**Kick-off: tracked robotic pool cleaner**

Our dealers lose sales each spring because we have no cleaner for larger private pools. We will build a corded, tracked robot that scrubs and vacuums the floor, climbs the walls and reaches the waterline. Plan for 30,000 a year at a factory cost of no more than €240.

**Use**
- Cross a 15 m pool in 90 s or less, and steer on floor and wall.
- Draw at least 14 m³ of water an hour and hold 4 litres of debris, from sand to leaves.
- The owner empties it from above, without turning it over.
- When it is open for emptying, a 12 mm test finger must not reach any fast-turning part, whether the debris container is in or out.
- Left alone in the water, it sinks and lands on its tracks.

**Limits**
- It fits a storage bay 470 mm wide, 500 mm long and 370 mm high, closed.
- At most 11 kg when drained.
- One person lifts it out before the water has drained: 250 N upward on whatever they hold.

**Supply**
- 24 V at the robot, 180 W at most, from our poolside supply. The floating cable and its swivel are a separate project and end in a lead of 7 mm diameter. People will pull on that cable.

**Environment and life**
- IP68 at 5 m depth, in chlorinated or salt water of 10 to 35 °C. It dries in full sun.
- 1,000 running hours.
- Dealers replace worn tracks and brushes with hand tools.

Processes and suppliers are open. Show me where the design is weak as well as where it meets the list.

The designer's answer:

## What the pool asks for

- **Speed:** 15 m in 90 s is 0.17 m/s.
- **Pressure:** 5 m of water is 49 kPa on every sealed wall and shaft seal.
- **Current:** 180 W at 24 V is 7.5 A for everything.
- **Waterline:** the robot gets heavier as it leaves the water. I size the tracks to pull its full dry weight, 11 × 9.81 = 108 N.
- **Lifting:** 250 N, shared by two sides, is 125 N a side; a hand at the bar's end puts nearly all of it on one.

## The choices that set the layout

| Question | Chosen | Alternative | Why it loses |
|---|---|---|---|
| Hull | Flooded, with one sealed motor block | Sealed hull | About 320 × 290 × 150 mm of air lifts 137 N; the robot weighs 108 N and floats |
| Front brushes | Geared from the track wheels | Own motors | Two more 1 A motors raise 6.6 A to 8.6 A, over the supply's limit, and add cost |
| Rear wheels | One drives the roller, one turns freely | Both fixed to it | The tracks could not differ in speed, so it could not steer |
| Track tension | The track's own stretch | Tensioner | More parts on each side, against the cost target |

The cost target decides the last row and supports the second. It also favours repeated pieces: one adapter serves three roller ends, and one door fits either side of the chassis.

## One ring gear for track and brush

Each front wheel has an internal ring of 48 teeth, module 2.25. Two 12-tooth pinions run in it, each 40.5 mm from the wheel's axis. One drives the wheel; the other is driven by it and turns half of the front brush.

A 24 V planetary motor gives 1.5 N m at 110 rpm. The wheel turns at 27.5 rpm, and at the belt's 68 mm radius that is 0.20 m/s. The wheel receives 1.5 × 4 = 6 N m. I allow 0.3 N m for the brush, which costs 1.2 N m at the wheel. This leaves 4.8 / 0.068 = 71 N per track before mesh losses, or 142 N for both, against 108 N.

The brush tips move at 0.49 m/s, 2.5 times track speed, and sweep dirt back toward the intake. At the motor's 3 N m peak a pinion tooth carries 3 / 0.0135 = 222 N. Over 16.5 mm of shared face that is about 20 MPa at the root, a third of acetal's yield stress, which it can take for short stalls.

The pinion overhangs its ball bearing by 23.5 mm, centre to centre. A stainless 8 mm shaft passes a twin-lip seal and bends to about 110 MPa in a stall, roughly half its yield. The gearbox's bearings take a like load the other way; their maker must confirm it.

## Keeping the tracks on

The wheels are 0.8 mm larger in radius than the slack belt, which stretches it by 0.5 %, for roughly 14 N. TPU relaxes, and each track pulls 71 N, so I must test for skipping teeth; if they skip, it needs a tensioner. Long teeth along the outboard edge stop the belt against the rear wheel's rim. The side plate stops it from moving outward.

The rear roller pushes into open forks, and the tracks hold it there. An open fork cannot keep the free wheel square, so that wheel's adapter has a cup 36 mm long inside the roller tube. With 0.3 mm of play it can lean by about half a degree.

## From the floor slot to the lid

Water enters a 150 × 25 mm slot, at 1.0 m/s for 14 m³/h. It passes a rubber one-way valve into the basket, leaves through four mesh panels and reaches the impeller. The panels have about 680 cm² of openings, so water crosses them at only 0.06 m/s.

The pump's motor stands upright in the motor block. The three-bladed impeller above it, 78 mm across, advances 34 mm a turn. At 3,000 rpm that is 28 m³/h without slip, so half of it must survive the losses. Against fingers, the water tube has a guard with a closed middle above the impeller, and 24 bars round the inlet below it. They leave the water about 32 cm² in the guard and 26 cm² at the inlet, where it runs at 1.5 m/s. A clear manifold turns most of the flow into the lid, where two louvres send it up and to the rear. This presses the robot onto the surface. The pump motor is brushless, because of the 1,000 hours.

## Sinking the right way up

Vents let the air out of the hull. Two small foam floats lie under the motor block, and a large one sits high behind the front panel. I estimate 6 N of weight left under water, with most of the foam above the centre of mass. Both must be measured, and the floats trimmed to suit.

## Lifting a robot full of water

A carry bar joins two side rails at the front, so the robot hangs nose up and drains through a flap at the rear. Each end of the bar stands on two 3.5 mm screws and a heel. The load goes through the rail's liner into the rail, then mainly through one 4.2 × 25 mm screw a side into the chassis; a 2.9 mm screw ties each rail's rear end to the upper body. The shells and panels stay out of this path.

## Materials and processes at 30,000 a year

| Pieces | Material | Process | What it asks of the shape |
|---|---|---|---|
| Chassis, upper body | ABS | Injection moulding | 3.5 mm walls, draft, slides for side holes |
| Rails, shells, panels, side plates | ASA, for sunlight | Injection moulding | Mostly 3 mm walls; rails closed by welded liners |
| Lid, ducts, water tube | PC | Injection moulding | Ducts split between lid and plate |
| Motor block, impeller | PP-GF30 | Injection moulding | Ribs; bearing seats bored afterwards |
| Wheels, gears, plain bearings | Acetal | Injection moulding | Drafted teeth and bores |
| Tracks; brushes | TPU; TPE | Injection moulding | Track moulded as an endless loop |
| Basket | PP, fabric mesh | Injection moulding, mesh overmoulded | Tapered sides |
| Valve, flaps | EPDM | Rubber moulding | Soft pegs that strip out |
| Roller tubes | PVC | Extruded, sawn, bored | Constant outside |
| Output shafts | Stainless 316 | Turned, broached, ground | Run-out for the broach |
| Wheel inserts | Brass | Turned | Groove for the plastic |
| Pump plate | Galvanised steel | Stamped | Flat |

Motors, ball bearings, seals, O-rings and screws are bought.

## Wiring and the pulled cable

The 7 mm lead has a flanged strain relief in the upper body, which takes the pull. Behind it, slack lead runs to an angled M12 plug on the block, so the block can be closed and leak-tested on its own. The two drives take 1 A each and the pump 4.6 A. The controller slows the pump to hold the sum at 7.5 A.

## Assembly and service

1. Screw the front roller to the chassis; push in the rear roller.
2. Place floats and motor block, then slide in the doors.
3. Fit the front wheels, tracks, wheel covers and side plates.
4. Lower the upper body with its rails and bar; add the front.
5. Plug in the lead; fit water tube, manifold, top panel, lid and basket.

The owner opens the lid and lifts out the basket. The front brushes come off only after the front panel, the upper body with its rails, and the front wheels. The motor block comes out only after the upper body and front wheels.

## Check against the brief

- **Crossing time:** met, 77 s of 90 s at rated speed.
- **Steering:** the drives are independent; grip on walls is to be tested.
- **Wall hold:** to be tested, and a weak spot. At 14 m³/h the louvres' jets press with only about 3 N. Holding 6 N at a friction of 0.6 needs 10 N, so suction under the robot must supply the rest: 350 Pa over the vacuum strip's 272 × 74 mm, still to be worked out.
- **Waterline:** not shown. Each newton of buoyancy lost needs 1.7 N more press; how far it can rise must be calculated.
- **Flow:** to be tested, with the guard and the inlet's bars in place, as both narrow the water's way.
- **Debris:** met for volume, 4.5 litres against 4 (202 × 129 × 184 mm, less the valve). The mesh's fineness for sand has yet to be set.
- **Emptying from above:** met; the lid opens 90° and the basket lifts out.
- **Finger:** met by the gaps; a push on the bars' free lower ends is to be tested. I take the finger's tip as rounded to 2 mm radius, with sides that spread at 14°.
  - From above: left open, the guard's middle ring would be 26 mm wide, with the turning hub and its screw in it, so a disc closes it. Gaps of 11 mm would stop the finger but let its tip reach the blades, 15 mm below the guard's top. The gaps are 6.8 mm, and the tip stops after (3.4 − 2) / tan 7° + 2 = 13.4 mm.
  - With the basket out: a finger could pass through the 19.5 mm inlet gap under the water tube, so bars stand in it. Near the blades the gaps between them are at most 4.6 mm, and the tip stops after (2.3 − 2) / tan 7° + 2 = 4.4 mm; the blades begin 7 mm in.
- **Sinks onto its tracks:** to be tested.
- **Storage bay:** met, at 420 × 452 × 330 mm with brushes unbent, in 470 × 500 × 370 mm.
- **Mass:** estimated at 10 to 11 kg; to be weighed, with little reserve.
- **250 N lift:** to be tested through bar, liners, rails, screws and chassis.
- **24 V, 180 W:** met; rated load is 6.6 × 24 = 158 W, and the controller's 7.5 A limit is 180 W.
- **Pull on the cable:** to be tested at the strain relief's seat in the upper body, with 250 N, as people may lift by it.
- **IP68 at 5 m:** to be tested. 49 kPa is close to what ordinary lip seals allow, and the block's cover has no ribs near the pump. Pressure-rated seals and ribs there must come first.
- **35 °C water:** to be tested. The pump motor loses about 16 W (4.6 A × 24 V in, 0.3 N m × 314 rad/s out), and the plastic floor under its heat pad is a poor conductor: all 16 W through 50 × 50 × 3.5 mm at 0.3 W/m K would take 75 K. The floor needs a metal insert.
- **Chlorine, salt and sun:** to be tested, above all acetal running on acetal in the roller bearings, where PBT for one of each pair is the fallback. Outer ABS and PC need UV-stabilised grades.
- **1,000 hours:** to be tested; the drive motors and seals decide it.
- **Tracks and brushes:** to be tested. The side plates' hooks must be released from inside the hull, which makes a track change awkward, and new front brushes mean taking off the upper body and front wheels. The hooks must be redesigned to release from outside, and the front brushes' supports to unscrew from below.
- **€240:** not costed, and open until suppliers have quoted. The shared ring gear, self-tensioned tracks and repeated pieces serve it.

design.py (build123d, millimetres) builds the pieces and their assembly, and ends with product, the parts list, where each made piece names the folder of its shop programs. Its other words: bodies: what moves as one, the first standing still; joins: how the copies of a body hold; joints: a tree, each at 0 in the pose drawn; after: joints that move first; holds_by: the pair that keeps a setting, or hand, or load; stops: copies that meet at the end of a range; couples: gears, screws, belts and cables; springs: their two ends; cables: drawn only; order: each copy with the way it comes from, and how far; show: about six seconds of the product at work; comes_out: pulls right out; yearly: how many are made in a year; spec: the ratings, loads, sizes and flows of such a product; drives: what moves each axis. Part 1 of 4:

FILE: design.py
"""Tracked robotic pool cleaner. x runs across it, y to the rear, z up; the right track is at -x."""

import functools
import math

from build123d import *


WALL = 3  # covers and shells
LOAD_WALL = 3.5  # chassis, upper body, motor block
DRAFT = 1  # degrees
RIB_DRAFT = 0.6  # ribs, bosses, teeth and bores
SIDES = (-1, 1)  # right, left
UP, DOWN, REARWARD, FORWARD = (0, 0, 1), (0, 0, -1), (0, 1, 0), (0, -1, 0)

# Thread-forming screws (diameter, length), and their holes
SMALL_SCREW, SCREW, BIG_SCREW, LONG_SCREW = (2.9, 9.5), (3.5, 13), (4.2, 16), (4.2, 25)
PILOT = {2.9: 2.3, 3.5: 2.8, 4.2: 3.4}
CLEAR = {2.9: 3.4, 3.5: 4, 4.2: 4.8}
BOSS = {2.9: 6.4, 3.5: 7.6, 4.2: 8.8}

# Axes
FRONT_Y, FRONT_Z = -140, 71
WHEELBASE = 337
REAR_Y, REAR_Z = FRONT_Y + WHEELBASE, 41
MODULE, PINION_TEETH, RING_TEETH, GEAR_SHIFT, BACKLASH = 2.25, 12, 48, 0.35, 0.4
GEAR_CENTRES = MODULE * (RING_TEETH - PINION_TEETH) / 2
DRIVE_ANGLE, BRUSH_ANGLE = 35, 231  # round the front axis, from the rear over the top
PUMP_Y = -59
HINGE_Y, HINGE_Z = 196, 240
TILT = 7  # the shut lid and the basket rise toward the front
LID_OPEN = 90

# Tracks and wheels; an _X is the distance from the middle plane
TRACK_X, TRACK_WIDE, BELT_THICK, TREAD_HIGH, TREAD_WIDE, TREADS = 171, 36, 3, 2, 5.5, 46
TRACK_TEETH, FRONT_COGS, REAR_COGS, TOOTH_HIGH, GUIDE_HIGH, GUIDE_WIDE = 107, 45, 25, 4.3, 7.2, 6.5
LIP_HIGH, LIP_THICK = 3.2, 1.5  # along the outboard edge
TOOTH_ROOT, TOOTH_TIP, COG_PLAY = 5.2, 3.4, 1.1
TRACK_STRETCH = 0.8  # the wheels' radius over the slack track's: half a percent of its length, or about 14 N
FRONT_R, REAR_R = FRONT_Z - TREAD_HIGH - BELT_THICK, REAR_Z - TREAD_HIGH - BELT_THICK  # inside the belt
TRACK_SPAN = math.hypot(WHEELBASE, FRONT_Z - REAR_Z)
TRACK_ANGLE = -math.degrees(math.atan2(FRONT_Z - REAR_Z, WHEELBASE))
WHEEL_X, WHEEL_WIDE, COG_WIDE, WEB = 170, 36.5, 29.5, 3
HUB_X, HUB_D, INSERT_D, BUSH_D, BUSH_FLANGE, RUNNING_PLAY = 165.8, 40, 34, 30, 38, 0.3
INSERT_GROOVE, INSERT_GROOVE_WIDE = 0.6, 3
STUB_D, STUB_END_X, DISC_D, KEY_WIDE = 24, 200, 41, 4
SPOKES, SPOKE_WIDE, SPOKE_RIB, WINDOW_R = 4, 22, 0.8, 25
COVER_X, COVER_THICK, COVER_RIM, REAR_COVER_RING = 207.5, 2.5, 2.5, 24
FRONT_RING, REAR_RING = 50.5, 25.4  # inside the rings that centre the covers
SKIRT_THICK, SKIRT_PLAY, SKIRT_SLIT = 1.6, 0.15, 2
CATCHES, CATCH_WIDE, CATCH_BARB_WIDE, CATCH_PLAY = 4, 14, 10, 0.1  # each cover's spring arms reach through windows of the wheel, and hook behind its web
CATCH_LEAD, CATCH_RETURN, CATCH_CREST = 25, 60, 0.5  # the barb's ramps, in degrees to the axis: a hand pushes the cover on and pulls it off
CATCH_ARC, CATCH_WINDOW = 44, 3.5  # the rear wheel's windows
PINION_X, PINION_WIDE = 169.5, 17
PLATE_HOOKS, PLATE_POSTS, HOOK_WIDE, BARB = (112, 236), [(128, 24), (218, 17)], 9, 0.7  # along and across the track's middle line
PLATE_POST_D, PLATE_SEAT_HIGH, HOOK_GUSSET = 9.5, 6, (9, 30)  # the posts stand in seats on the tub; the gusset's foot and height
PLATE_RIB = [(37, 53), (290, 24)]

# Rollers
TUBE_D, TUBE_WALL, ROLLER_KEY, PLUG_LONG, PLUG_GRIP = 44, 3, 6, 18, 7
SEAT_D, SEAT_LONG, IDLER_FLOAT = 39, 19, 0.6  # the tubes' ends are bored to size; the idler's end play
IDLER_LONG, IDLER_SEAT_LONG = 36, 37  # the idler's cup runs in a seat of the same taper, and holds its wheel square against the track's pull
FLOOD_HOLES, FLOOD_D, FLOOD_R = 4, 4, 13.8  # the rollers fill and drain through their ends
FLANGE_D, FLANGE_THICK, JOURNAL_D, JOURNAL_LONG, HEXAGON, HEXAGON_LONG = 48, 3, 20, 23.5, 16, 14.5
BRUSH_INNER_X, BRUSH_OUTER_X, ROLLER_END_X = 9.3, 143, 154.8
BRUSH_LONG = BRUSH_OUTER_X - BRUSH_INNER_X
FIN_R, REAR_FIN_R = 42.5, 44  # on the stretched tracks the soft paddles reach 2.2 past the treads, and bend on the floor
FIN_THICK, FIN_ROWS, FIN_SLIT, SLEEVE_STRETCH = 1.8, 12, 1.6, 1
FIN_SLANTS = (14, 25, 28, 22, 9)  # the paddles of a row, from the middle outward
REAR_PADDLES, REAR_SLEEVE_LONG, FOAM_D = 4, 112, 86  # the foam rings soak, and the floor squeezes them by 1.2
SUPPORT_X, SUPPORT_WIDE, SUPPORT_D = 146.3, 12, 48
CENTRE_SCREWS, SIDE_SCREWS = (0,), (-5.5, 5.5)  # fore and aft of the axis
REAR_BUSH_D, REAR_BUSH_RIBS = 26.6, 12

# Chassis. A level: z at y = 150, its rise toward the front, then (half width, y of the rear wall, corner radius) outside and inside
FLOOR_Z, ROOF_Z, RIM_Z, FRONT_WALL_Y, TUB_X = 14, 84, 134, -155, 162
TUB = [
    (FLOOR_Z - 2, 0, (TUB_X, 139.2, 21), (158.1, 135.7, 18)),
    (62, 0, (TUB_X, 140, 21), (158.6, 136.5, 18)),
    (93, 9, (TUB_X, 158, 37), (159.4, 154.1, 34)),
    (97, 9, (165, 161, 39), (161.4, 156.7, 36)),
    (175, 0, (165.6, 181, 42), (162.3, 177.2, 39)),
    (200, 0, (165.9, 195.5, 24), (162.6, 191.8, 21)),
    (222, 0, (166.1, 196, 24), (162.85, 192.5, 21)),
]
RIM_LINE = [(-62, RIM_Z), (200, 215)]  # y, z
TUNNEL = [(-139, ROOF_Z), (-120, 52), (-112, FLOOR_Z)]  # round the front brush; y, z
INNER_FACE = [(159.3, 0), (158.4, ROOF_Z + 1.5), (159.9, 230)]  # of shields and arms; x, z
SHIELD_R, SHIELD_X, LIP_X = 61.5, 162.5, 168.5
SHELF_X, SHELF_Y, EAR_X, EAR_Y = 103, -178, 145, -178
INTAKE, INTAKE_Y = (150, 25), 52
STRIP_PEGS = [(x, INTAKE_Y + y) for x in (-120, -60, 0, 60, 120) for y in (-30, 30)]
DRAIN_WINDOWS, DRAIN_WIDE, DRAIN_Z, DRAIN_PEGS, DRAIN_PEG_Z = (-60, -30, 0, 30, 60), 25, (21, 44), (-66, -22, 22, 66), 53
PEG_D, PEG_HEAD = 5, 6.2
SKID_Y, SKID_D = -8, 14  # the dimple in the floor that takes the sprue
BLOCK_SCREW, BLOCK_SEAT_Z = (149, -45), 62  # x, y
FRONT_SCREW, FRAME_SCREW, REAR_SCREW = (45, -166, RIM_Z), (97, -172, 112), (100, 184, 214)  # x, y and z of the post's top
FLOAT_X, FLOAT_Y, FLOAT_CORNER = (92, 132), (-64, -32), 10  # with the front float they leave about 6 N of weight under water, well between the wheels
DOOR_PLAY = 0.3

# Motor block
BLOCK_X, BLOCK_FRONT, BLOCK_REAR, BLOCK_LOW, BLOCK_TOP, BLOCK_ROUND = 132.7, -134, -22, 58, 148, 10
BLOCK_FLANGE, BLOCK_FLANGE_THICK, GASKET_CORD, GASKET_DEEP, GASKET_WIDE = 12, 4.4, 3, 2.3, 4
COVER_SCREWS = [*[(x, y) for x in (-120, -60, 0, 60, 120) for y in (BLOCK_FRONT - 7.5, BLOCK_REAR + 7.5)], *[(side * (BLOCK_X + 7.5), -66) for side in SIDES]]
COVER_RIBS = (-110, -80, -52, 52, 80, 112)
GEARBOX_X, NOSE_X, NOSE_FLANGE, NOSE_D, NOSE_END_X, NOSE_SCREW_R, NOSE_SCREW_ANGLES = 128, 141, 3.5, 28, 167.5, 27, (35, 145, 270)
SHAFT_D, SHAFT_FLAT, SHAFT_X, SHAFT_HEAD_D, BEARING_X = 8, 7, 132, 16, 151
DRIVE_KEY, DRIVE_KEY_X, KEYWAY_TO = (3, 10), 138.5, 5.4  # DIN 6885 A 3 x 3 x 10 in the gearbox's shaft, its middle, and the keyway's depth from the axis
CROSS_PIN, CROSS_PIN_AT = (3, 18), 2.2  # it drives the pinion by a slot in its inner face
NOSE_SPIGOT, NOSE_PILOT = (37.1, 3), 37.2  # the nose is centred in the housing's bore, in line with the gearbox
GEAR_CLIP, CLIP_GROOVE_WIDE, SHAFT_NOSE = (6, 12, 0.7), 0.8, 3  # DIN 6799 6: groove, outside, thickness
BEARING_D, BEARING_SEAT, BEARING_WIDE, SEAL_D, SEAL_WIDE, NOSE_RING = 22, 21.92, 7, 19, 7, (39, 2)
SEAL_X = NOSE_END_X - SEAL_WIDE - 0.4
PUMP_D, PUMP_LONG, PUMP_FACE_Z, PUMP_BOSS, PUMP_CIRCLE, PUMP_SHAFT_LONG, PUMP_FLAT_LONG = 63, 74, 137, 25, 38, 53, 18
PUMP_BOSS_HIGH, PUMP_COLLAR_D = 4, 29.2  # the motor's boss passes the plate, and a collar of the cover centres it on the seal
HEAT_PAD = (50, 2)  # squeezed between the pump motor and the wetted floor
PUMP_PLATE, PLATE_SCREWS = (80, 58, 2), [(x, y) for x in (-33, 33) for y in (-22, 22)]
IMPELLER_D, IMPELLER_Z, BLADES, BLADE_SWEEP, BLADE_PITCH, BLADE_THICK, IMPELLER_HUB = 78, 172, 3, 96, 34, 2.6, 14
BOARD_AT, BOARD_SIZE, BOARD_THICK, BOARD_HOLE = (-83, -78, 139), (80, 98), 1.6, 3.4
BOARD_HOLES = [(x, y) for x in (-34, 34) for y in (-43, 43)]
BOARD_PLUGS = {"supply": (38, 25.5, 6), "left": (30.7, 4, 10), "right": (30.7, -16.5, 10), "pump": (18.5, -42, 12)}  # where the leads enter
SOCKET_AT, LEAD_D = (96, -43), 7
DRIVE_D, DRIVE_CAN_D, DRIVE_GEAR, DRIVE_CAN, DRIVE_ENCODER = 36, 35.8, 39.5, 57, 14  # planetary gear motor
DRIVE_SHAFT, DRIVE_BOSS, DRIVE_CIRCLE, DRIVE_TAPPED = 20, 22, 28, 7

TUBE_LOW, TUBE_TOP, TUBE_BORE, WING_X, WING_WIDE, WING_HIGH = 171, 200.5, 80, 128, 36, 25
TUBE_PLATE = [(65, -108.8, 6), (85.3, -77.8, 7), (WING_X, -77.8, 6), (WING_X, -14.6, 1)]  # it lies on the deck, and shuts the bay in front of the basket; x, y
GUARD_RINGS, GUARD_VANES, GUARD_THICK, GUARD_HIGH = (14, 23, 32), 6, 2.2, 8  # the first ring is closed, over the impeller's hub
INLET_BARS, INLET_BAR_THICK, INLET_BAR_END = (15, 25, 35, 45), 3, 3.4  # degrees from each of the tube's legs; they keep fingers out, and end just above the heads of the cover's screws
JET_PORT = (14, 10)  # in the end of each side branch: the two take an eighth of the flow
CLIP_X, CLIP_WIDE, CLIP_Z = 42.7, 10, (160, 165)
CLIP_BARB_WIDE, CLIP_PLAY = 9, 0.2  # the cover's two posts and their windows centre the tube on the impeller
DOME = [(-105, 15, 208), (-98, 30, 230), (-85, 44, 253), (-62, 52, 272), (-40, 55, 283.5), (-14, 55, 287.5)]  # y, half width, z of the top
DOME_REAR_Y, SILL_Z, FLAP_PEGS, FLAP_TAB = -16.5, 254.5, (-9, 9), 2  # the sill lies level with the floor of the lid's duct
PIN_D = 4  # hinge pins

# Rails. A station: y and z of the loop's inner edge, the section's angle from upright, x of the outside, height of the shoulder,
# x and height of the outer leg's end, x of the inner leg's end, the side wall's width along x
RAIL = [
    (162, 200, -90, 175, 12.5, 167.5, 13.5, 167.5, WALL),
    (160, 228, -90, 177, 14.5, 167.5, 15.5, 167.5, WALL),
    (157, 254, -85, 180, 18, 168, 20, 168, WALL),
    (150, 271, -58, 184, 23, 170, 25, 171, WALL),
    (133, 283, -28, 189, 27, 173, 28.5, 175, WALL),
    (103, 292, -12, 194, 27.5, 177, 29.5, 179, WALL),
    (60, 297, -2, 197, 28, 180, 30, 181, WALL),
    (20, 296, 3, 197, 28, 180, 30, 181, WALL),
    (-22, 293, 4, 196, 28, 179, 30, 180, WALL),
    (-62, 289, 7, 193, 28, 175, 30, 177, WALL),
    (-91, 285, 20, 188, 27, 165, 30, 172, WALL),
    (-108, 277, 50, 184, 25, 151, 31, 168, WALL),
    (-119, 262, 75, 179, 23, 139, 32, 164, WALL),
    (-126, 240, 85, 174.5, 22, 128, 33, 161, WALL),
    (-134, 213, 90, 170, 22, 115, 35, 158, WALL),
    (-144, 178, 90, 164, 22, 96, 37, 153, WALL),
    (-153, 145, 90, 159, 20, 78, 35, 149, WALL),
    (-159, 122, 90, 156, 18, 71, 31, 146, WALL),
    (-164, 104, 90, 152, 16, 70, 27, 142, WALL),
    (-168, 92, 90, 145, 14, 70, 23, 134, 4.2),
    (-171, 86, 90, 135, 13, 70, 20, 122, 6.5),
    (-173, 83, 90, 123, 13, 70, 18, 106, 10),
]
# The liner closes the rail from the inside. By station: x of its inside, height of its shoulder, x and height of its outer leg's end
LINER = {2: (157, 18, 167.7, 20), 3: (158, 20, 169.7, 25), 4: (160, 21, 172.7, 28.5), 5: (164, 21, 176.7, 29.5), 6: (167, 21, 179.7, 30), 7: (167, 21, 179.7, 30), 8: (166, 21, 178.5, 30),
         9: (162.5, 22, 173.6, 30), 10: (156, 24, 166.5, 25.8), 11: (152, 23, 160, 24), 12: (147, 22, 155, 23), 13: (142, 22, 150, 23), 14: (137.5, 23, 146, 24)}
LINER_GAP = 0.85
WELD_POSTS, POST_D, POST_HIGH = (4, 6, 8, 9, 13), 8.5, 12  # the stations where posts of rail and liner meet
SPIGOT_D, SPIGOT_LONG, WELD_RIDGE = 6.3, 2, 0.4  # on the liner's posts: the spigot locates them, and the ridge round it melts into the rail's
LINER_SCREWS = [(166, -101, 294), (162, -126, 274)]  # either side of the carry bar's bracket: they take its load into the rail
FRAME_TAB = (30, 11)  # the rail's foot: how far it reaches before and behind the frame screw
RAIL_END = (118, -183, -168, 80, 86.5)  # underneath, the rail's side ends blunt at this x; from y to y and z to z
SEAM_AT, SEAM_WIDE, SEAM_DEEP = 0.42, 1.2, 0.5  # the line along the rail's outside, and along the liner's
FRAME_OPENING = [(73, 70), (73, 125), (122, 127, 17), (131, 177), (136.5, 215), (143.5, 251), (150, 281), (156, 300)]  # x, z
RAIL_VENTS, VENT_SIZE = [(186.5, 65), (186, -18)], (4.5, 11)  # x, y
RAIL_SCREW = (170, 212)  # y, z

# Side shells. A station: y, then control points (x, z) from below over the crease to the top
SHELL = [
    (-172, [(153, 105), (159, 155), (166, 216), (163, 234), (154, 240), (136, 243)]),
    (-120, [(162, 105), (166, 160), (172, 221), (168, 241), (158, 248), (140, 251)]),
    (-60, [(168.5, 105), (171, 165), (178, 226), (173, 249), (162, 257), (144, 261)]),
    (10, [(168, 115), (172, 180), (181, 232), (176, 259), (165, 270), (146, 275)]),
    (90, [(168, 145), (172, 200), (181, 242), (176, 268), (165, 279), (146, 284)]),
    (170, [(169, 175), (171, 215), (176, 258), (172, 274), (163, 282), (146, 286)]),
]
SHELL_CREASE = (2,)
SHELL_OUTLINE = [(-155, 135), (-90, 135, 20), (-76, 126), (-62, 126), (-5, 143), (66, 167), (120, 183), (161.3, 198), (159.1, 228), (156.2, 254), (149.3, 270.3), (132.5, 282.2), (100, 290),
                 (-90, 283), (-118, 262), (-125.3, 240), (-133.3, 213), (-143.3, 178), (-152.3, 145)]  # y, z
SHELL_EDGE_X = 153
SHELL_SCREWS = [(110, 205), (30, 205), (-15, 177)]  # y, z
WINDOW = [(-170, 161), (-70, 175.5, 300), (-3, 191.5, 6), (14, 228, 2), (-170, 214)]  # at the shell's face; y, z
WINDOW_FLOOR = [(-170, 164), (-70, 178.5, 300), (-8, 194, 5), (3, 224.5, 1.5), (-170, 211.5)]  # at the inset
INSET_X, INSET_SLOPE, INSET_WALL, WINDOW_DEEP = 171, 4.2, 2, 7  # the dark inset's face at y = 0; it falls in toward the front
INSET = [(-146.5, 164.8), (-70, 175.6), (-23, 187), (-2, 227), (-134, 214.5)]  # it leaves a slot for the side jet

# Front panel, top panel and carry bar. A station: x, then control points (y, z)
FRONT_PANEL = [
    (0, [(-100, 264), (-145, 259), (-173, 244), (-181, 208), (-187, 180), (-191, 150), (-192, 112)]),
    (70, [(-100, 262), (-142, 257), (-169, 242), (-177.5, 208), (-183.5, 180), (-188, 150), (-190, 112)]),
    (115, [(-100, 258), (-135, 253), (-160, 238), (-170, 208), (-177, 180), (-183, 150), (-186, 112)]),
    (152, [(-100, 249), (-125, 244), (-146, 231), (-157, 208), (-165, 180), (-173, 150), (-178, 112)]),
]
FRONT_CREASE = (3,)
PANEL_GAP, PANEL_SEAM_Y = 0.5, -112
POCKET, POCKET_DEEP = [(30, 198, 3), (38, 208)], 1  # x, z
TOP_PANEL = [
    (0, [(0, 271), (-60, 271), (-90, 267), (-120, 261)]),
    (70, [(0, 269), (-60, 269), (-90, 265), (-120, 259)]),
    (115, [(0, 266), (-60, 264), (-90, 260), (-120, 255)]),
    (156, [(0, 263), (-60, 256), (-90, 250), (-120, 244)]),
]
TOP_OUTLINE = [(143, PANEL_SEAM_Y + PANEL_GAP), (150, -70), (150, -15, 3), (52, -15), (49, -17), (46, -52, 20), (24, -79, 20)]  # x, y
TOP_CHEEK = (55, 114, -42, 274, 267.5)  # raised beside the dome, round a scoop: its ends in x, its toe in y, and its top at each end
TOP_SCREW, TOP_RIB = (140, -87, 241), (-109, -28)  # a rib runs from its heel on the body past the screw to the catch
PANEL_PEG, PANEL_PEG_D, PEG_SLOT, PANEL_SCREW = (85, 178), 5.6, 0.8, (123, -104, 236)  # two pegs enter the body's front wall; two tabs are screwed down under the top panel
NOSE_SCREW, NOSE_TAB = (31, 106), (60, 97, 3.6)  # x and z; the tab's half width, lower edge and thickness
FRONT_FLOAT, FLOAT_BACK_Y = (102, 169, 260), -135  # half width, lower and upper edge: four fifths of the foam lie here, high up, so that it sinks tracks down
BAR = [
    (0, [(-118, 323), (-143, 324), (-157, 315), (-160, 280)]),
    (80, [(-113, 323), (-139, 324), (-153, 314), (-156.5, 278)]),
    (135, [(-103, 321), (-131, 322), (-146.5, 311), (-151, 276)]),
    (181, [(-92, 317), (-118, 317), (-134, 306), (-140.5, 272)]),
]
BAR_OUTLINE = [(176, -175), (176, -106, 3), (132, -117, 4), (122, -127, 4), (50, -133, 300)]  # x, y
BAR_LOW_Z, BAR_VENT = 282, (-141, 7, 4)  # y, width and length of the vent
BAR_BAND = (0.6, 11)  # the step along its lip: how far it stands out, and its height
BAR_FOOT_X, BAR_SEAT_Z, BAR_SCREWS, BAR_HEEL_Y = 141, 284, (-127.5, -119.5), -107  # each end stands on two screws and a heel
BAR_HEEL = [(BAR_HEEL_Y, BAR_SEAT_Z + 4), (BAR_HEEL_Y - 7.2, BAR_SEAT_Z + 16)]  # the slope of its rib; y, z
BAR_WEB = (-136, BAR_SEAT_Z)  # the web's y and lower edge
BAR_RIBS = [(6, 0), (26, 20), (46, 0), (65, 18), (84, 0), (102, 15), (120, 0)]  # x, and how far before the web: they zigzag, against twisting
NOSE_OUTLINE = [(87, 80, 5), (71, 128, 7)]  # x, z
NOSE_Y, NOSE_DEEP, NOSE_BLEND, NOSE_GROOVES, NOSE_PITCH, GROOVE_Z = -201, 8.7, 2.5, 7, 20.5, (83, 116)

# Upper body and rear bar
BODY_Z, BODY_PLAN = 130, [(150, -156.5, 28), (166, -25), (166, 195.7, 22)]  # x and y, at that z
BODY_FRONT = [(-6, 246), (-118, 231), (-132, 206), (-170, 182)]  # its top before the ledge; y, z
LEDGE, LEDGE_Y, SHOULDER = 4.9, 2, [(167, 251), (146, 272.7)]  # the lid's seat above the hinge, and its front end; x, z
OPENING = [(66, -110, 6), (86, -78.5, 6), (138, -78.5), (138, 170, 3)]  # x, y
JET_CHANNEL = [(125, -76), (137, -76), (149, -49), (180, -49), (180, 10), (163, 10), (150, -24), (125, -24)]  # it leads a side jet to the slot behind the inset; x, y
DECK_Y, DECK_GAP, DECK_LAP, REAR_DECK_Z = (-14, 161.5), 0.02, 5, 221  # the basket's shoulder lies on the bay's floor from y to y, and the tube's plate before that; the suction draws both down
RIM_FLANGE = [(122, -155), (155.8, -155), (160.2, -120), (163, -85), (164, -50), (160, -50), (149, -140)]  # it covers the corners of the tub
BEAM_X, BEAM_TOP, BEAM_BEVEL = 138, 255.5, [(177, 255.5), (166, 242)]  # y, z
UPSTAND_X, UPSTAND_TOP = 151, [(152, 267), (14, 269)]  # y, z
LUG_X, LUG_SLOT, LUG_SLOT_Z, LUG_FINS, HINGE_PIN_LONG = 58, 14.4, 224, 5.3, 30
BODY_VENT = (137, 142.5, 29, 36, 1.5)  # in the edge of the ledge; x, y and radius
FRONT_VENT, VENT_DRAFT = (151, 155, -60, -55, 1.5), 4  # it lets the air out of the hollow beside the manifold, under the panels
WELL_D = 9.4  # round a sunk screw's head
REAR_BAR_X, REAR_BAR_Y, REAR_BAR_LOW, REAR_BAR_ROUND, REAR_BAR_NOTCHES = 142, (180, 207), 226, 8, (-88, 0, 88)
REAR_BAR_SCREWS, REAR_BAR_SCREW_Z = (33, 120), 243  # either side of each lug, where the open lid stops

# Lid, in the frame of its hinge: y runs from the hinge to the rear, z up. A station: y, height of the crown, its fall to the sides
LID = [(-4, 23, 2.5), (-60, 27, 4), (-140, 28, 4.5), (-210, 26.5, 6), (-290, 12, 7)]
LID_X, LID_RIM, LID_REAR, LID_STEP, LID_NOSE_X, LID_FRONT, LID_NOSE_RIM = 149, 5, -10, -218.5, 131, (-250, -265), -0.5
LID_SCREWS, LID_SEAT, LID_GUSSETS = [(80.5, -168), (23, -58)], 14, (-68, -168)
LID_VENT = (2.4, -255, -248)  # it lets the air out of the crown; its width, and its ends in y
LOUVRE_X, LOUVRE_Y, LOUVRE_SIZE, LOUVRE_Z, LOUVRE_THICK, LOUVRE_TAB, SLATS = 85, -44, (80, 28), 16, 3, 27, 4
TRAY_FLOOR, TRAY_RIM = (126, -195, -33, -14.5), (136, -213, -28.5, 5.5)  # half width, front, rear, z
MOUTH_X, MOUTH_Y, VANES, TUBE_BOSS, TRAY_GUSSET_X = 50, -212.5, (-18, 0, 18), 16, 68
MOUTH_ARCH = [(-47, -213), (-20, -219), (20, -219), (47, -213)]  # a rib of the lid's shell over the duct's mouth; control points
DUCT_WALL = [(MOUTH_X, MOUTH_Y), (MOUTH_X, -190), (MOUTH_X, -176), (56, -167), (70, -153), (92, -130), (92, -70), (124, -37)]  # control points
SPLITTER, CROSS_RIB = [(0, -142), (14, -108), (32, -105), (40, -35)], [(-70, -56), (-40, -82), (40, -82), (70, -56)]
LATCH_Y, LATCH_Z, LATCH_LIFT, LATCH_GAP = -232, 6, 19, 0.7
LATCH_OUTLINE = [(0, -281.5, 1100), (64, -278.5, 3), (68, -275.5), (144, -265, 4), (146, -223)]
CATCH_Y, CATCH_Z, HOOK_BITE, HOOK_THICK = -238, -10.5, 3.5, 3.6  # the edge of the top panel that the hook takes
PIVOT_D, PIVOT_LONG, PIVOT_NECK, PIVOT_KEY = 17, 12, 8.6, (4.1, 2.5)  # the key's width and length in the latch's slot
ARBOR_D, ARBOR_LONG, PIVOT_PEG_R, PIVOT_PEG_D = 11, 6, 12, 3.6  # the spring sits on the pivot, and presses on its peg
LATCH_WIRE, LATCH_COIL_R, LATCH_COILS, LATCH_PITCH, LATCH_LEG, LATCH_PRELOAD = 1.2, 6.5, 3, 1.3, 13, 30  # the two springs shut the latch with 3 N at its edge
LATCH_LEG_ANGLE = 110  # where the leg that lies on the lid leaves the coil, from the rear over the top
NUT_FLATS, NUT_THICK, NUT_HIGH = 7, 3.2, 5  # ISO 10511 M4

# Basket; z = 0 is its underside
BASKET_FOOT, BASKET_TAPER, BASKET_ROUND, SHOULDER_Z, BASKET_SHOULDER = (102, 65.5), 3, 4.5, 172, (122, 84)  # half sizes
BASKET_WINDOWS, WINDOW_Z, FLOOR_OPENING = (88, 50), (16, 166), (86, 50)
FILTER_THICK, FILTER_HIGH, FILTER_TAB, FILTER_BARS, FILTER_BARB, MESH_THICK = 3, 171, (38, 13.1), (4, 2), 1.3, 0.3
NECK_HIGH, VALVE_HIGH, VALVE_WALL, VALVE_STRETCH = 18, 70, 1.2, 0.5
VALVE_FOOT, VALVE_PEGS = (52, 29), [(x, y) for x in (-45, 45) for y in (-24, 24)]  # half sizes; its pegs are pushed through the basket's floor
HANDLE_Z, HANDLE_HIGH, HANDLE_Y, HANDLE_WIDE, HANDLE_DEEP, HANDLE_GROOVES, HANDLE_PIN_LONG = 181, 125, 76.3, 18, 11, 3, 12
HANDLE_EYE, FORK_WIDE = 4.5, 13  # each eye lies in a fork, between the basket's collar and a cheek
HANDLE_RING = (PIN_D, 1)  # it keeps the handle where it is set

# Socket M12 T, fitted from inside the motor block
SOCKET_SPOTS = [(x, y) for x in (-2, 2) for y in (-2, 2)]  # contacts' places, x and y
SOCKET_PIND = 1.5  # pin diameter of the plug
SOCKET_KEYW = 0.9  # width of the keyway
SOCKET_MATE = 12  # inner thread, which takes the screw of a cable plug with pins, pitch 1 mm
SOCKET_CORE = 8.4  # insert diameter
SOCKET_DEEP = 9  # depth of the room for the plug
SOCKET_THREAD = 16  # thread in the panel
SOCKET_FACE = 10  # front end above the seat
SOCKET_TAIL = 9  # housing behind the seat
SOCKET_CUP = 4  # length of the solder ends
SOCKET_L = 23  # length overall
SOCKET_FLANGE = 22  # flange across flats
SOCKET_FT = 3  # flange thickness
SOCKET_RING = (17, 1.5)  # O-ring in the flange
SOCKET_NUT = 19  # nut across flats
SOCKET_NUTT = 3  # nut thickness

# The lead from the swivel, with its moulded-on plug and strain relief. Swivel and floating cable are things of their own
PLUG_REACH, PLUG_RING_D, PLUG_RING_LONG, PLUG_CUP_D, PLUG_BODY_D, PLUG_TURN, PLUG_ARM = 8.5, 20, 14, 10, 19, 26, 29  # angled M12 T
ANCHOR_AT, ANCHOR_HIGH = (98, -96, 227), 10  # the seat in the upper body that takes the cable's pull: its underside, and its height
RELIEF_D, RELIEF_FLANGE, RELIEF_LONG, RELIEF_TAIL = 20, (26, 5), 37, 14
LEAD_CLIP = (12, 23, 1.3)  # DIN 6799 12: groove, outside, thickness


def polar(radius, degrees, centre=(0, 0)):
    return (centre[0] + radius * math.cos(math.radians(degrees)), centre[1] + radius * math.sin(math.radians(degrees)))


def tan(degrees):
    return math.tan(math.radians(degrees))


DRIVE_Y, DRIVE_Z = polar(GEAR_CENTRES, DRIVE_ANGLE, (FRONT_Y, FRONT_Z))
BRUSH_Y, BRUSH_Z = polar(GEAR_CENTRES, BRUSH_ANGLE, (FRONT_Y, FRONT_Z))
BAY = Pos(0, HINGE_Y, HINGE_Z) * Rot(-TILT, 0, 0)  # frame of the shut lid and the basket


def plan(z):
    return Plane.XY.offset(z)


def side_view(x):
    """Sketch in (y, z); it faces +x."""
    return Plane.YZ.offset(x)


def front_view(y):
    """Sketch in (x, z); it faces the front."""
    return Plane.XZ.offset(-y)


def both_sides(half):
    """A whole outline from its +x half."""
    return [*half, *[(-p[0], *p[1:]) for p in reversed(half) if p[0]]]


def profile(plane, points):
    """A face on the plane through the corners (u, v) or (u, v, radius)."""
    if sum(a[0] * b[1] - a[1] * b[0] for a, b in zip(points, [*points[1:], points[0]])) < 0:
        points = points[::-1]
    corners, arcs = [Vector(p[0], p[1]) for p in points], []
    for k, p in enumerate(points):
        corner = corners[k]
        back, on = (corners[k - 1] - corner).normalized(), (corners[(k + 1) % len(points)] - corner).normalized()
        radius, half = p[2] if len(p) > 2 else 0, math.radians(back.get_angle(on)) / 2
        run = radius / math.tan(half)
        arcs.append((corner + back * run, radius and corner + (back + on).normalized() * (radius / math.sin(half) - radius), corner + on * run))
    edges = []
    for (start, middle, end), (following, _, _) in zip(arcs, [*arcs[1:], arcs[0]]):
        if (end - start).length > 1e-6:
            edges.append(Edge.make_three_point_arc(start, middle, end))
        if (following - end).length > 1e-6:
            edges.append(Edge.make_line(end, following))
    return plane * Face(Wire(edges))


def rectangle(u0, u1, v0, v1, radius=0):
    return [(u0, v0, radius), (u1, v0, radius), (u1, v1, radius), (u0, v1, radius)]


def inset(points, depth, closed=True):
    """The corners moved to the left of their way by depth: inward, on an anticlockwise outline."""
    moved = []
    for k, p in enumerate(points):
        before = points[k - 1] if closed or k else p
        after = points[(k + 1) % len(points)] if closed or k < len(points) - 1 else p
        ways = [Vector(b[0] - a[0], b[1] - a[1]).normalized() for a, b in ((before, p), (p, after)) if a is not b]
        a, b = ways[0], ways[-1]
        step = (a + b) * (depth / (1 + a.dot(b)))
        radius = [max(p[2] - math.copysign(1, a.cross(b).Z) * depth, 0.3) if p[2] else 0] if len(p) > 2 else []
        moved.append((p[0] - step.Y, p[1] + step.X, *radius))
    return moved


def drafted(plane, points, height, draft=DRAFT):
    """An anticlockwise outline drawn off the plane, to either side; it narrows by the draft."""
    far = profile(plane.offset(height), inset(points, abs(height) * tan(draft)))
    return Solid.make_loft([profile(plane, points).outer_wire(), far.outer_wire()], ruled=True)


def block(x0, x1, y0, y1, z0, z1):
    return Solid.make_box(abs(x1 - x0), abs(y1 - y0), abs(z1 - z0), Plane((min(x0, x1), min(y0, y1), min(z0, z1))))


def prism(plane, points, length):
    return Solid.extrude(profile(plane, points), plane.z_dir * length)


def peg(at, way, diameter, length, draft=0.0):
    """A cylinder, or a cone that narrows by the draft."""
    seat = Plane(Vector(at), z_dir=Vector(way))
    return Solid.make_cone(diameter / 2, diameter / 2 - length * tan(draft), length, seat) if draft else Solid.make_cylinder(diameter / 2, length, seat)


def boss(mouth, way, length, screw):
    """A screw boss from its mouth down to its root."""
    return peg(mouth, way, BOSS[screw[0]], length, -RIB_DRAFT)


def pilot(mouth, way, depth, screw, draft=0.0):
    return peg(mouth, way, PILOT[screw[0]] + (0.1 if draft else 0), depth, draft)


def turn(points, mode=Mode.ADD):
    """Revolves the corners (radius, z) about z."""
    revolve(profile(Plane.XZ, points), Axis.Z, mode=mode)


def cut(*shapes):
    add(list(shapes), mode=Mode.SUBTRACT)


def other_hand(piece):
    with BuildPart() as handed:
        add(mirror(piece, Plane.YZ, mode=Mode.PRIVATE))
    return handed.part


def curves(plane, points, joints):
    """Bezier curves on these control points; a new one begins at each of the joints."""
    ends = [0, *joints, len(points) - 1]
    spots = [plane.from_local_coords(tuple(p)) for p in points]
    return [Edge.make_bezier(*spots[a:b + 1]) for a, b in zip(ends, ends[1:])]


def closed(plane, points, joints, rest):
    """The curves, closed by straight lines through the rest."""
    spots = [plane.from_local_coords(tuple(p)) for p in (points[-1], *rest, points[0])]
    return Wire([*curves(plane, points, joints), *[Edge.make_line(a, b) for a, b in zip(spots, spots[1:])]])


def band(plane, outer, inner, joints, inner_joints=None):
    """A wall's section between two rows of control points."""
    ends = [Edge.make_line(plane.from_local_coords(tuple(outer[k])), plane.from_local_coords(tuple(inner[k]))) for k in (0, -1)]
    return Wire([*curves(plane, outer, joints), ends[1], *curves(plane, inner[::-1], [len(inner) - 1 - k for k in reversed(joints if inner_joints is None else inner_joints)]), ends[0]])


def skin(stations, joints=(), wall=WALL):
    """A flowing wall through stations (plane, control points); it lies to the left of the points' way."""
    return Solid.make_loft([band(plane, points, inset(points, wall, False), joints) for plane, points in stations])


def behind(stations, depth, way, joints=()):
    """All that lies deeper than depth under such a wall's outside, along way (u, v)."""
    rows = [(plane, inset(points, depth, False)) for plane, points in stations]
    return Solid.make_loft([closed(plane, points, joints, [(p[0] + way[0], p[1] + way[1]) for p in (points[-1], points[0])]) for plane, points in rows])


def across(rows):
    """Stations from side to side, from the (x, control points) of the +x half."""
    return [(side_view(x), points) for x, points in [*[(-x, points) for x, points in reversed(rows) if x], *rows]]


# Wheels, gears and tracks. Each turns about its own z, which points outboard.


def gear_outline(z, teeth, root, tip, backlash, less=0.0):
    """Involute teeth, the first on +x; less comes off all round, for the draft."""
    pitch = MODULE * teeth / 2
    base = pitch * math.cos(math.radians(20))
    thick = MODULE * (math.pi / 2 + 2 * GEAR_SHIFT * tan(20)) - backlash / 2

    def flank(radius):
        roll = math.acos(min(base / radius, 1))
        return math.degrees(thick / 2 / pitch + tan(20) - math.radians(20) - math.tan(roll) + roll - less / radius / math.cos(roll))

    low, high, edges = root - less, tip - less, []
    middle = (max(low, base) + high) / 2
    for k in range(teeth):
        spots = [(*polar(radius, 360 / teeth * k + way * flank(radius)), z) for way, radii in ((-1, (low, middle, high)), (1, (high, middle, low))) for radius in radii]
        following = (*polar(low, 360 / teeth * (k + 1) - flank(low)), z)
        edges += [Edge.make_three_point_arc(*spots[:3]), Edge.make_line(*spots[2:4]), Edge.make_three_point_arc(*spots[3:]), Edge.make_line(spots[5], following)]
    return Wire(edges)


def gear(teeth, root, tip, backlash, z0, z1):
    return Solid.make_loft([gear_outline(z, teeth, root, tip, backlash, (z - z0) * tan(RIB_DRAFT)) for z in (z0, z1)], ruled=True)


def pinion_teeth():
    pitch = MODULE * PINION_TEETH / 2
    return gear(PINION_TEETH, pitch - MODULE * (1.25 - GEAR_SHIFT), pitch + MODULE * (0.9 + GEAR_SHIFT), BACKLASH, 0, PINION_WIDE)


def hexagon(flats):
    return [polar(flats / math.sqrt(3), 60 * k) for k in range(6)]


def flatted(z, length, play=0.0, draft=0.0):
    """A shaft with its flat toward +x; the draft widens it downward."""
    flat, more = SHAFT_FLAT - SHAFT_D / 2 + play / 2, length * tan(draft)
    return peg((0, 0, z), UP, SHAFT_D + play + 2 * more, length, draft) - prism(front_view(SHAFT_D), [(flat + more, z), (SHAFT_D, z), (SHAFT_D, z + length), (flat, z + length)], 2 * SHAFT_D)


def make_drive_gear():
    pin, long = CROSS_PIN
    slot = CROSS_PIN_AT + pin / 2
    with BuildPart() as pinion:
        add(pinion_teeth())
        turn([(6.8, slot + WALL), (8.8, slot + WALL), (9, PINION_WIDE), (6.6, PINION_WIDE)], Mode.SUBTRACT)  # cored
        cut(peg((0, 0, 0), UP, SHAFT_D - 0.06, PINION_WIDE), peg((0, 0, 0), UP, SHAFT_D + 0.7, 1.2, 17), peg((0, 0, PINION_WIDE), DOWN, SHAFT_D + 0.7, 1.2, 17))
        cut(drafted(plan(0), rectangle(-long / 2 - 0.2, long / 2 + 0.2, -pin / 2 - 0.05, pin / 2 + 0.05, 0.3), slot, RIB_DRAFT))
        relief = peg((0, 0, 0), UP, 18.2, slot, DRAFT) - peg((0, 0, 0), UP, 12.8, slot, -DRAFT)
        cut(relief - drafted(plan(0), rectangle(-long, long, -pin / 2 - 2.2, pin / 2 + 2.2), slot, -DRAFT))  # cored beside the slot
    return pinion.part


def make_brush_gear():
    with BuildPart() as pinion:
        add(pinion_teeth())
        cut(drafted(plan(0), hexagon(HEXAGON + 0.1), HEXAGON_LONG, RIB_DRAFT), peg((0, 0, 0), UP, CLEAR[SCREW[0]], PINION_WIDE))
    return pinion.part


def cog_outline(radius, cogs, deep):
    """The rim that the track's teeth lie in, with a cog on +x."""
    corners, bottom = [], TOOTH_TIP + COG_PLAY + 0.9
    for k in range(cogs):
        gap = 360 / cogs * (k + 0.5)
        for r, half in ((radius, -TOOTH_ROOT - COG_PLAY), (radius - deep, -bottom), (radius - deep, bottom), (radius, TOOTH_ROOT + COG_PLAY)):
            corners.append(polar(r, gap + math.degrees(half / 2 / r)))
    return corners


def at_catches(shape):
    """A copy of what lies on +x at each of the catches."""
    return [Rot(0, 0, 360 / CATCHES * (k + 0.5)) * shape for k in range(CATCHES)]


def ring_of(section, arc=360):
    """The section (radius, z), turned through the arc to both sides of +x."""
    return Rot(0, 0, -arc / 2) * Solid.revolve(profile(Plane.XZ, section), arc, Axis.Z)


def guide_ring(inside):
    """The track's long teeth run round it, and the cover's skirt lies in it."""
    turn([(inside, COG_WIDE), (inside + WALL, COG_WIDE), (inside + WALL - 0.1, WHEEL_WIDE), (inside + 0.1, WHEEL_WIDE)])


def make_front_wheel():
    pitch, web, hub = MODULE * RING_TEETH / 2, COG_WIDE - WEB, HUB_X - WHEEL_X
    with BuildPart() as wheel:
        add(drafted(plan(0), cog_outline(FRONT_R + TRACK_STRETCH, FRONT_COGS, TOOTH_HIGH + TRACK_STRETCH + 2.2), COG_WIDE, RIB_DRAFT))
        cut(gear(RING_TEETH, pitch - MODULE * (0.85 - GEAR_SHIFT), pitch + MODULE * (1.25 + GEAR_SHIFT), -BACKLASH, 0, web))
        guide_ring(FRONT_RING)
        add(peg((0, 0, web), DOWN, HUB_D + 0.6, web - hub, RIB_DRAFT))
        with BuildSketch(plan(web)):  # windows between the spokes
            Circle(FRONT_RING)
            Circle(WINDOW_R, mode=Mode.SUBTRACT)
            with PolarLocations(FRONT_RING, SPOKES):
                Rectangle(2 * FRONT_RING, SPOKE_WIDE, mode=Mode.SUBTRACT)
            fillet(vertices(), 4)
        extrude(amount=WEB, mode=Mode.SUBTRACT)
        with BuildSketch(plan(COG_WIDE)):  # ribs on the spokes
            with PolarLocations((DISC_D / 2 + 3 + FRONT_RING) / 2, SPOKES):
                with Locations((0, -6), (0, 6)):
                    Rectangle(FRONT_RING - DISC_D / 2 - 3, 1.8)
        extrude(amount=SPOKE_RIB)
        cut(peg((0, 0, hub), UP, INSERT_D - 2 * INSERT_GROOVE, INSERT_LONG), Pos(0, 0, hub) * make_wheel_insert())
    return wheel.part


INSERT_LONG, INSERT_BORE = WHEEL_X + COG_WIDE - HUB_X, BUSH_D + RUNNING_PLAY


def make_wheel_insert():
    with BuildPart() as sleeve:
        Cylinder(INSERT_D / 2, INSERT_LONG, align=(Align.CENTER, Align.CENTER, Align.MIN))
        cut(peg((0, 0, 0), UP, INSERT_BORE, INSERT_LONG, RIB_DRAFT))  # it follows the bushing's draft
        turn(rectangle(INSERT_D / 2 - INSERT_GROOVE, INSERT_D / 2, INSERT_LONG / 2 - INSERT_GROOVE_WIDE / 2, INSERT_LONG / 2 + INSERT_GROOVE_WIDE / 2), Mode.SUBTRACT)  # the plastic keys into it
    return sleeve.part


def make_front_bushing():
    long, flange = STUB_END_X - SHIELD_X, HUB_X - SHIELD_X - RUNNING_PLAY
    tip = BUSH_D / 2 - (long - flange - 0.6) * tan(RIB_DRAFT)
    with BuildPart() as bush:
        turn([(0, 0), (BUSH_FLANGE / 2, 0), (BUSH_FLANGE / 2, flange), (BUSH_D / 2, flange), (tip, long - 0.6), (tip - 0.6, long), (0, long)])
        cut(peg((0, 0, 0), UP, STUB_D + 0.15, long, RIB_DRAFT), block(-KEY_WIDE / 2 - 0.1, KEY_WIDE / 2 + 0.1, -BUSH_D / 2 - 1, BUSH_D / 2 + 1, 0, flange - 0.8))  # locks on the stub's lugs
    return bush.part


def make_wheel_disc():
    with BuildPart() as disc:
        turn([(2.25, 0), (6.5, 0), (6.6, -3), (8.6, -3), (9.1, -2), (9.1, 0), (DISC_D / 2, 0), (DISC_D / 2, 1.8), (DISC_D / 2 - 0.7, WALL), (2.25, WALL)])
        add([block(-KEY_WIDE / 2 + 0.15, KEY_WIDE / 2 - 0.15, side * 8.5, side * 11.4, -2.5, 0) for side in SIDES])  # lugs
    return disc.part


REAR_WEB = ROLLER_END_X + FLANGE_THICK + JOURNAL_LONG + HEXAGON_LONG - WHEEL_X


def make_rear_wheel():
    web, socket = REAR_WEB, REAR_WEB - HEXAGON_LONG
    with BuildPart() as wheel:
        add(drafted(plan(0), cog_outline(REAR_R + TRACK_STRETCH, REAR_COGS, TOOTH_HIGH + TRACK_STRETCH + 0.3), COG_WIDE, RIB_DRAFT))
        cut(peg((0, 0, 0), UP, 2 * (REAR_R - TOOTH_HIGH - 3), web, RIB_DRAFT))
        guide_ring(REAR_RING)
        cut(*at_catches(ring_of([(REAR_RING - CATCH_WINDOW, web), (REAR_RING, web), (REAR_RING, COG_WIDE), (REAR_RING - CATCH_WINDOW - 0.1, COG_WIDE)], CATCH_ARC)))
        add(peg((0, 0, web), DOWN, HEXAGON + 8, web - socket, RIB_DRAFT))
        cut(drafted(plan(socket), hexagon(HEXAGON + 0.1), HEXAGON_LONG, RIB_DRAFT), peg((0, 0, web), UP, CLEAR[SCREW[0]], WHEEL_WIDE))
    return wheel.part


def cover_section(radius, ring):
    """Plain disc; its back lies on z = 0."""
    rim = radius - COVER_RIM
    return [(0, 0), (ring - SKIRT_PLAY, 0), (rim, 0.4), (rim, COVER_THICK, 1.1), (0, COVER_THICK)]


def cover_skirt(ring, low):
    outside, taper = ring - SKIRT_PLAY, -low * tan(RIB_DRAFT)
    return ring_of([(outside - SKIRT_THICK, 0), (outside - SKIRT_THICK + taper, low), (outside - taper, low), (outside, 0)])


def barb_crest(web):
    """Its z on the cover, from the back of the wheel's web."""
    return WHEEL_X + web - COVER_X - CATCH_PLAY - BARB / tan(CATCH_RETURN)


def cover_catches(ring, seat, web):
    """The skirt stands on the wheel at seat; between its slits the arms run on, and hook behind web."""
    root, crest = ring - SKIRT_PLAY - 0.3, barb_crest(web)
    high = ring + BARB - root
    tip = crest - CATCH_CREST - high / tan(CATCH_LEAD)
    arm, slits = (drafted(plan(0), rectangle(ring / 2, ring + 1, -half, half), tip, draft) for half, draft in ((CATCH_WIDE / 2, RIB_DRAFT), (CATCH_WIDE / 2 + SKIRT_SLIT, -RIB_DRAFT)))
    barb = ring_of([(root, tip), (root + high, crest - CATCH_CREST), (root + high, crest), (root, crest + high / tan(CATCH_RETURN))], CATCH_ARC)
    point = ring + CATCH_BARB_WIDE / 2
    add(cover_skirt(ring, WHEEL_X + seat - COVER_X) - at_catches(slits))
    add([cover_skirt(ring, tip) & lane for lane in at_catches(arm)])
    add(at_catches(barb & prism(plan(0), [(0, -point), (point, 0), (0, point)], tip)))  # its ends are bevelled to the way of the mould's slides


def make_front_wheel_cover():
    with BuildPart() as cover:
        turn(cover_section(FRONT_R, FRONT_RING))
        cover_catches(FRONT_RING, COG_WIDE + SPOKE_RIB, COG_WIDE - WEB)
    return cover.part


def make_rear_wheel_cover():
    with BuildPart() as cover:
        turn(cover_section(REAR_R, REAR_RING))
        cover_catches(REAR_RING, COG_WIDE, REAR_WEB)
        turn([(REAR_COVER_RING - 0.8, COVER_THICK), (REAR_COVER_RING, COVER_THICK - 0.6), (REAR_COVER_RING + 0.8, COVER_THICK)], Mode.SUBTRACT)
    return cover.part


def belt_face(z, more):
    """The two wheels and what lies between them, grown by more; the front axis is the origin."""
    lean = 90 + TRACK_ANGLE
    front, rear = [[(*polar(radius + more, angle, (x, 0)), z) for angle in angles] for radius, x, angles in ((FRONT_R, 0, (lean, 180, -lean)), (REAR_R, TRACK_SPAN, (-lean, 0, lean)))]
    return Face(Wire([Edge.make_three_point_arc(*front), Edge.make_line(front[2], rear[0]), Edge.make_three_point_arc(*rear), Edge.make_line(rear[2], front[0])]))


def belt_places(count, line):
    """Evenly along the belt at that depth, from its front: the place on its inside, with +x pointing out."""
    lean = 90 + TRACK_ANGLE
    front, rear = math.radians(180 - lean) * (FRONT_R + line), math.radians(lean) * (REAR_R + line)
    half, places = front + WHEELBASE + rear, []
    for k in range(count):
        run = 2 * half * k / count
        way, run = (1, run) if run <= half else (-1, 2 * half - run)
        if run < front:
            angle = 180 - math.degrees(run / (FRONT_R + line))
            spot = polar(FRONT_R, angle)
        elif run < front + WHEELBASE:
            angle, spot = lean, polar(run - front, TRACK_ANGLE, polar(FRONT_R, lean))
        else:
            angle = math.degrees((half - run) / (REAR_R + line))
            spot = polar(REAR_R, angle, (TRACK_SPAN, 0))
        places.append(Location((spot[0], way * spot[1]), (0, 0, way * angle)))
    return places

def make_track():
    top, cogged = BELT_THICK + TREAD_HIGH, TRACK_WIDE - GUIDE_WIDE
    tooth = prism(plan(0), [(0.5, -TOOTH_ROOT / 2), (0.5, TOOTH_ROOT / 2), (-TOOTH_HIGH, TOOTH_TIP / 2), (-TOOTH_HIGH, -TOOTH_TIP / 2)], TRACK_WIDE)
    tooth += prism(plan(cogged), [(-TOOTH_HIGH, -TOOTH_TIP / 2), (-TOOTH_HIGH, TOOTH_TIP / 2), (-GUIDE_HIGH, TOOTH_TIP / 2 - 0.3), (-GUIDE_HIGH, 0.3 - TOOTH_TIP / 2)], GUIDE_WIDE)
    tread = Solid.make_loft([profile(plan(z), [(1.5, -wide / 2), (BELT_THICK - 0.4, -wide / 2), (high, -1), (high, 1), (BELT_THICK - 0.4, wide / 2), (1.5, wide / 2)]).outer_wire()
                             for z, wide, high in ((0, TREAD_WIDE + 5, top - 1), (2.5, TREAD_WIDE, top), (TRACK_WIDE - 2.5, TREAD_WIDE, top), (TRACK_WIDE, TREAD_WIDE + 5, top - 1))], ruled=True)
    with BuildPart() as track:
        extrude(belt_face(0, BELT_THICK) - belt_face(0, 0), TRACK_WIDE, dir=UP)
        extrude(belt_face(TRACK_WIDE, 1) - belt_face(TRACK_WIDE, -LIP_HIGH), LIP_THICK, dir=DOWN)
        add([place * tooth for place in belt_places(TRACK_TEETH, BELT_THICK / 2)])
        add([place * tread for place in belt_places(TREADS, BELT_THICK)])
    return track.part


HOOK_CATCH_X = 158.35  # just inside the tub's wall


def make_side_plate():
    """The same on both sides; its back lies on z = 0."""
    reach, catch = COVER_X - TUB_X, HOOK_CATCH_X - COVER_X
    with BuildPart() as plate:
        loft([belt_face(0, -1), belt_face(0.8, -1), belt_face(COVER_THICK, -6)], ruled=True)
        cut(peg((0, 0, -1), UP, 2 * (FRONT_R - COVER_RIM + 1), 5), peg((TRACK_SPAN, 0, -1), UP, 2 * (REAR_R - COVER_RIM + 1), 5))
        add(block(24, TRACK_SPAN - 7, -FRONT_R, FRONT_R, 0, COVER_THICK), mode=Mode.INTERSECT)  # the horns between cover and track end blunt
        for x, y in PLATE_POSTS:
            for side in SIDES:
                add(peg((x, side * y, 0), DOWN, PLATE_POST_D, reach, RIB_DRAFT) - peg((x, side * y, -reach), UP, 5.8, reach, RIB_DRAFT))
        add([drafted(plan(0), [(x, side * y + half) for x, y, half in ((*PLATE_RIB[0], -0.8), (*PLATE_RIB[1], -0.8), (*PLATE_RIB[1], 0.8), (*PLATE_RIB[0], 0.8))], -5, RIB_DRAFT) for side in SIDES])
        for x, way in zip(PLATE_HOOKS, SIDES):
            stem = 1.4 + catch * tan(RIB_DRAFT)
            add(drafted(plan(0), rectangle(x - 1.4, x + 1.4, -HOOK_WIDE / 2, HOOK_WIDE / 2), catch - 4, RIB_DRAFT))
            add(prism(front_view(3.5), [(x, catch), (x + way * (stem + BARB + 0.2), catch), (x + way * (stem + BARB + 0.2), catch - 1), (x + way * 0.5, catch - 4), (x, catch - 4)], 7))
            foot, high = HOOK_GUSSET
            add(drafted(plan(0), rectangle(x - foot, x + foot, -0.8, 0.8), -high, RIB_DRAFT) & prism(front_view(1), [(x, 0), (x - way * foot, 0), (x - way * 0.8, -high), (x, -high)], 2))
    return plate.part


# Rollers


def roller_tube(length, keyed_ends):
    with BuildPart() as tube:
        Cylinder(TUBE_D / 2, length, align=(Align.CENTER, Align.CENTER, Align.MIN))
        Hole(TUBE_D / 2 - TUBE_WALL)
        cut(*[peg((0, 0, end), way, SEAT_D, SEAT_LONG) if end in keyed_ends else peg((0, 0, end), way, SEAT_D, IDLER_SEAT_LONG, RIB_DRAFT) for end, way in ((0, UP), (length, DOWN))])
        with BuildSketch(Plane.YZ):  # notches for the keys
            with Locations(*[(0, end) for end in keyed_ends]):
                SlotCenterToCenter(2 * ROLLER_KEY, ROLLER_KEY, rotation=90)
        extrude(amount=TUBE_D, mode=Mode.SUBTRACT)
    return tube.part


def make_brush_tube():
    return roller_tube(BRUSH_LONG, (BRUSH_LONG, 0))


REAR_TUBE_LONG = 2 * ROLLER_END_X - IDLER_FLOAT


def make_rear_tube():
    return roller_tube(REAR_TUBE_LONG, (REAR_TUBE_LONG,))


def plug_section(fit):
    """The cup that goes into the tube, and the flange; from the inside of the flange round to its outside."""
    outside = (SEAT_D + fit) / 2
    return [(outside - 2.6, 0), (outside - 2.3, -PLUG_LONG), (outside - 0.7, -PLUG_LONG), (outside, -PLUG_GRIP), (outside, 0), (FLANGE_D / 2, 0), (FLANGE_D / 2, FLANGE_THICK)]


def idler_section():
    """The same for the idler, whose cup bears over its whole length."""
    outside, taper = (SEAT_D - RUNNING_PLAY) / 2, IDLER_LONG * tan(RIB_DRAFT)
    tip = outside - taper
    return [(outside - 2.6, 0), (outside - 2.6 + taper, -IDLER_LONG), (tip - 0.5, -IDLER_LONG), (tip, 1 - IDLER_LONG), (outside, 0), (FLANGE_D / 2, 0), (FLANGE_D / 2, FLANGE_THICK)]


def flood_holes():
    return [peg((*polar(FLOOD_R, 360 / FLOOD_HOLES * (k + 0.5)), 0), UP, FLOOD_D, FLANGE_THICK) for k in range(FLOOD_HOLES)]


def roller_key():
    return drafted(plan(0), rectangle(SEAT_D / 2 - 1, TUBE_D / 2 - 0.7, 0.1 - ROLLER_KEY / 2, ROLLER_KEY / 2 - 0.1), -ROLLER_KEY, RIB_DRAFT)


def adapter(cup):
    shoulder = FLANGE_THICK + JOURNAL_LONG
    end, tip = shoulder + HEXAGON_LONG, JOURNAL_D / 2 - JOURNAL_LONG * tan(RIB_DRAFT)
    turn([*cup, (JOURNAL_D / 2, FLANGE_THICK), (tip, shoulder - 0.3), (tip - 0.3, shoulder), (0, shoulder), (0, 0)])
    add(drafted(plan(shoulder), hexagon(HEXAGON), HEXAGON_LONG, RIB_DRAFT))
    turn([(0, 0), (7.6, 0), (7.2, shoulder - 3), (6.2, shoulder - 1.5), (6, end - WALL), (3.7, end - WALL), (3.55, end - 11.5), (0, end - 11.5)], Mode.SUBTRACT)
    cut(pilot((0, 0, end), DOWN, 12, SCREW, RIB_DRAFT), *flood_holes())


def make_roller_adapter():
    with BuildPart() as keyed:
        adapter(plug_section(0.09))
        add(roller_key())
    return keyed.part


def make_idler_adapter():
    """It turns freely in the rear tube, so that the tracks can run at different speeds."""
    with BuildPart() as idler:
        adapter(idler_section())
    return idler.part


def make_brush_plug():
    end, journal = BRUSH_INNER_X - RUNNING_PLAY, JOURNAL_D / 2 - 0.1
    with BuildPart() as plug:
        turn([*plug_section(0.09), (journal, FLANGE_THICK), (journal, end - 0.5), (journal - 0.5, end), (0, end), (0, end - WALL), (7.4, end - WALL), (7.6, 0)])
        add(roller_key())
        cut(*flood_holes())
    return plug.part


def finned_sleeve(length, radius, slants):
    """Rows of paddles; each paddle slants by its own angle, and begins where the one before it ends."""
    step, middle = length / len(slants), (FLANGE_D / 2 + radius) / 2
    turn(rectangle(TUBE_D / 2 - SLEEVE_STRETCH / 2, FLANGE_D / 2, 0, length))
    paddles, twist = [], 0
    for k, slant in enumerate(slants):
        sweep, half = math.degrees(step * tan(slant) / middle), (step - FIN_SLIT) / 2 / math.cos(math.radians(slant)) - FIN_THICK / 2 * abs(tan(slant))
        paddle = prism(front_view(FIN_THICK / 2), [(TUBE_D / 2 + 0.3, -half), (radius, -half, 2), (radius, half, 2), (TUBE_D / 2 + 0.3, half)], FIN_THICK)
        paddles += [Location((0, 0, (k + 0.5) * step), (0, 0, twist + sweep / 2 + 360 / FIN_ROWS * row)) * Rot(-slant, 0, 0) * paddle for row in range(FIN_ROWS)]
        twist += sweep
    add(paddles)


def make_left_brush():
    with BuildPart() as sleeve:
        finned_sleeve(BRUSH_LONG, FIN_R, FIN_SLANTS)
    return sleeve.part


def make_right_brush():
    with BuildPart() as sleeve:
        finned_sleeve(BRUSH_LONG, FIN_R, [-slant for slant in FIN_SLANTS])
    return sleeve.part


def make_rear_brush():
    with BuildPart() as sleeve:
        finned_sleeve(REAR_SLEEVE_LONG, REAR_FIN_R, [0] * REAR_PADDLES)
    return sleeve.part


FOAM_LONG, FOAM_BORE = ROLLER_END_X - IDLER_FLOAT - REAR_SLEEVE_LONG, TUBE_D - 1


def make_foam_ring():
    with BuildPart() as ring:
        turn(rectangle(FOAM_BORE / 2, FOAM_D / 2, 0, FOAM_LONG))
    return ring.part
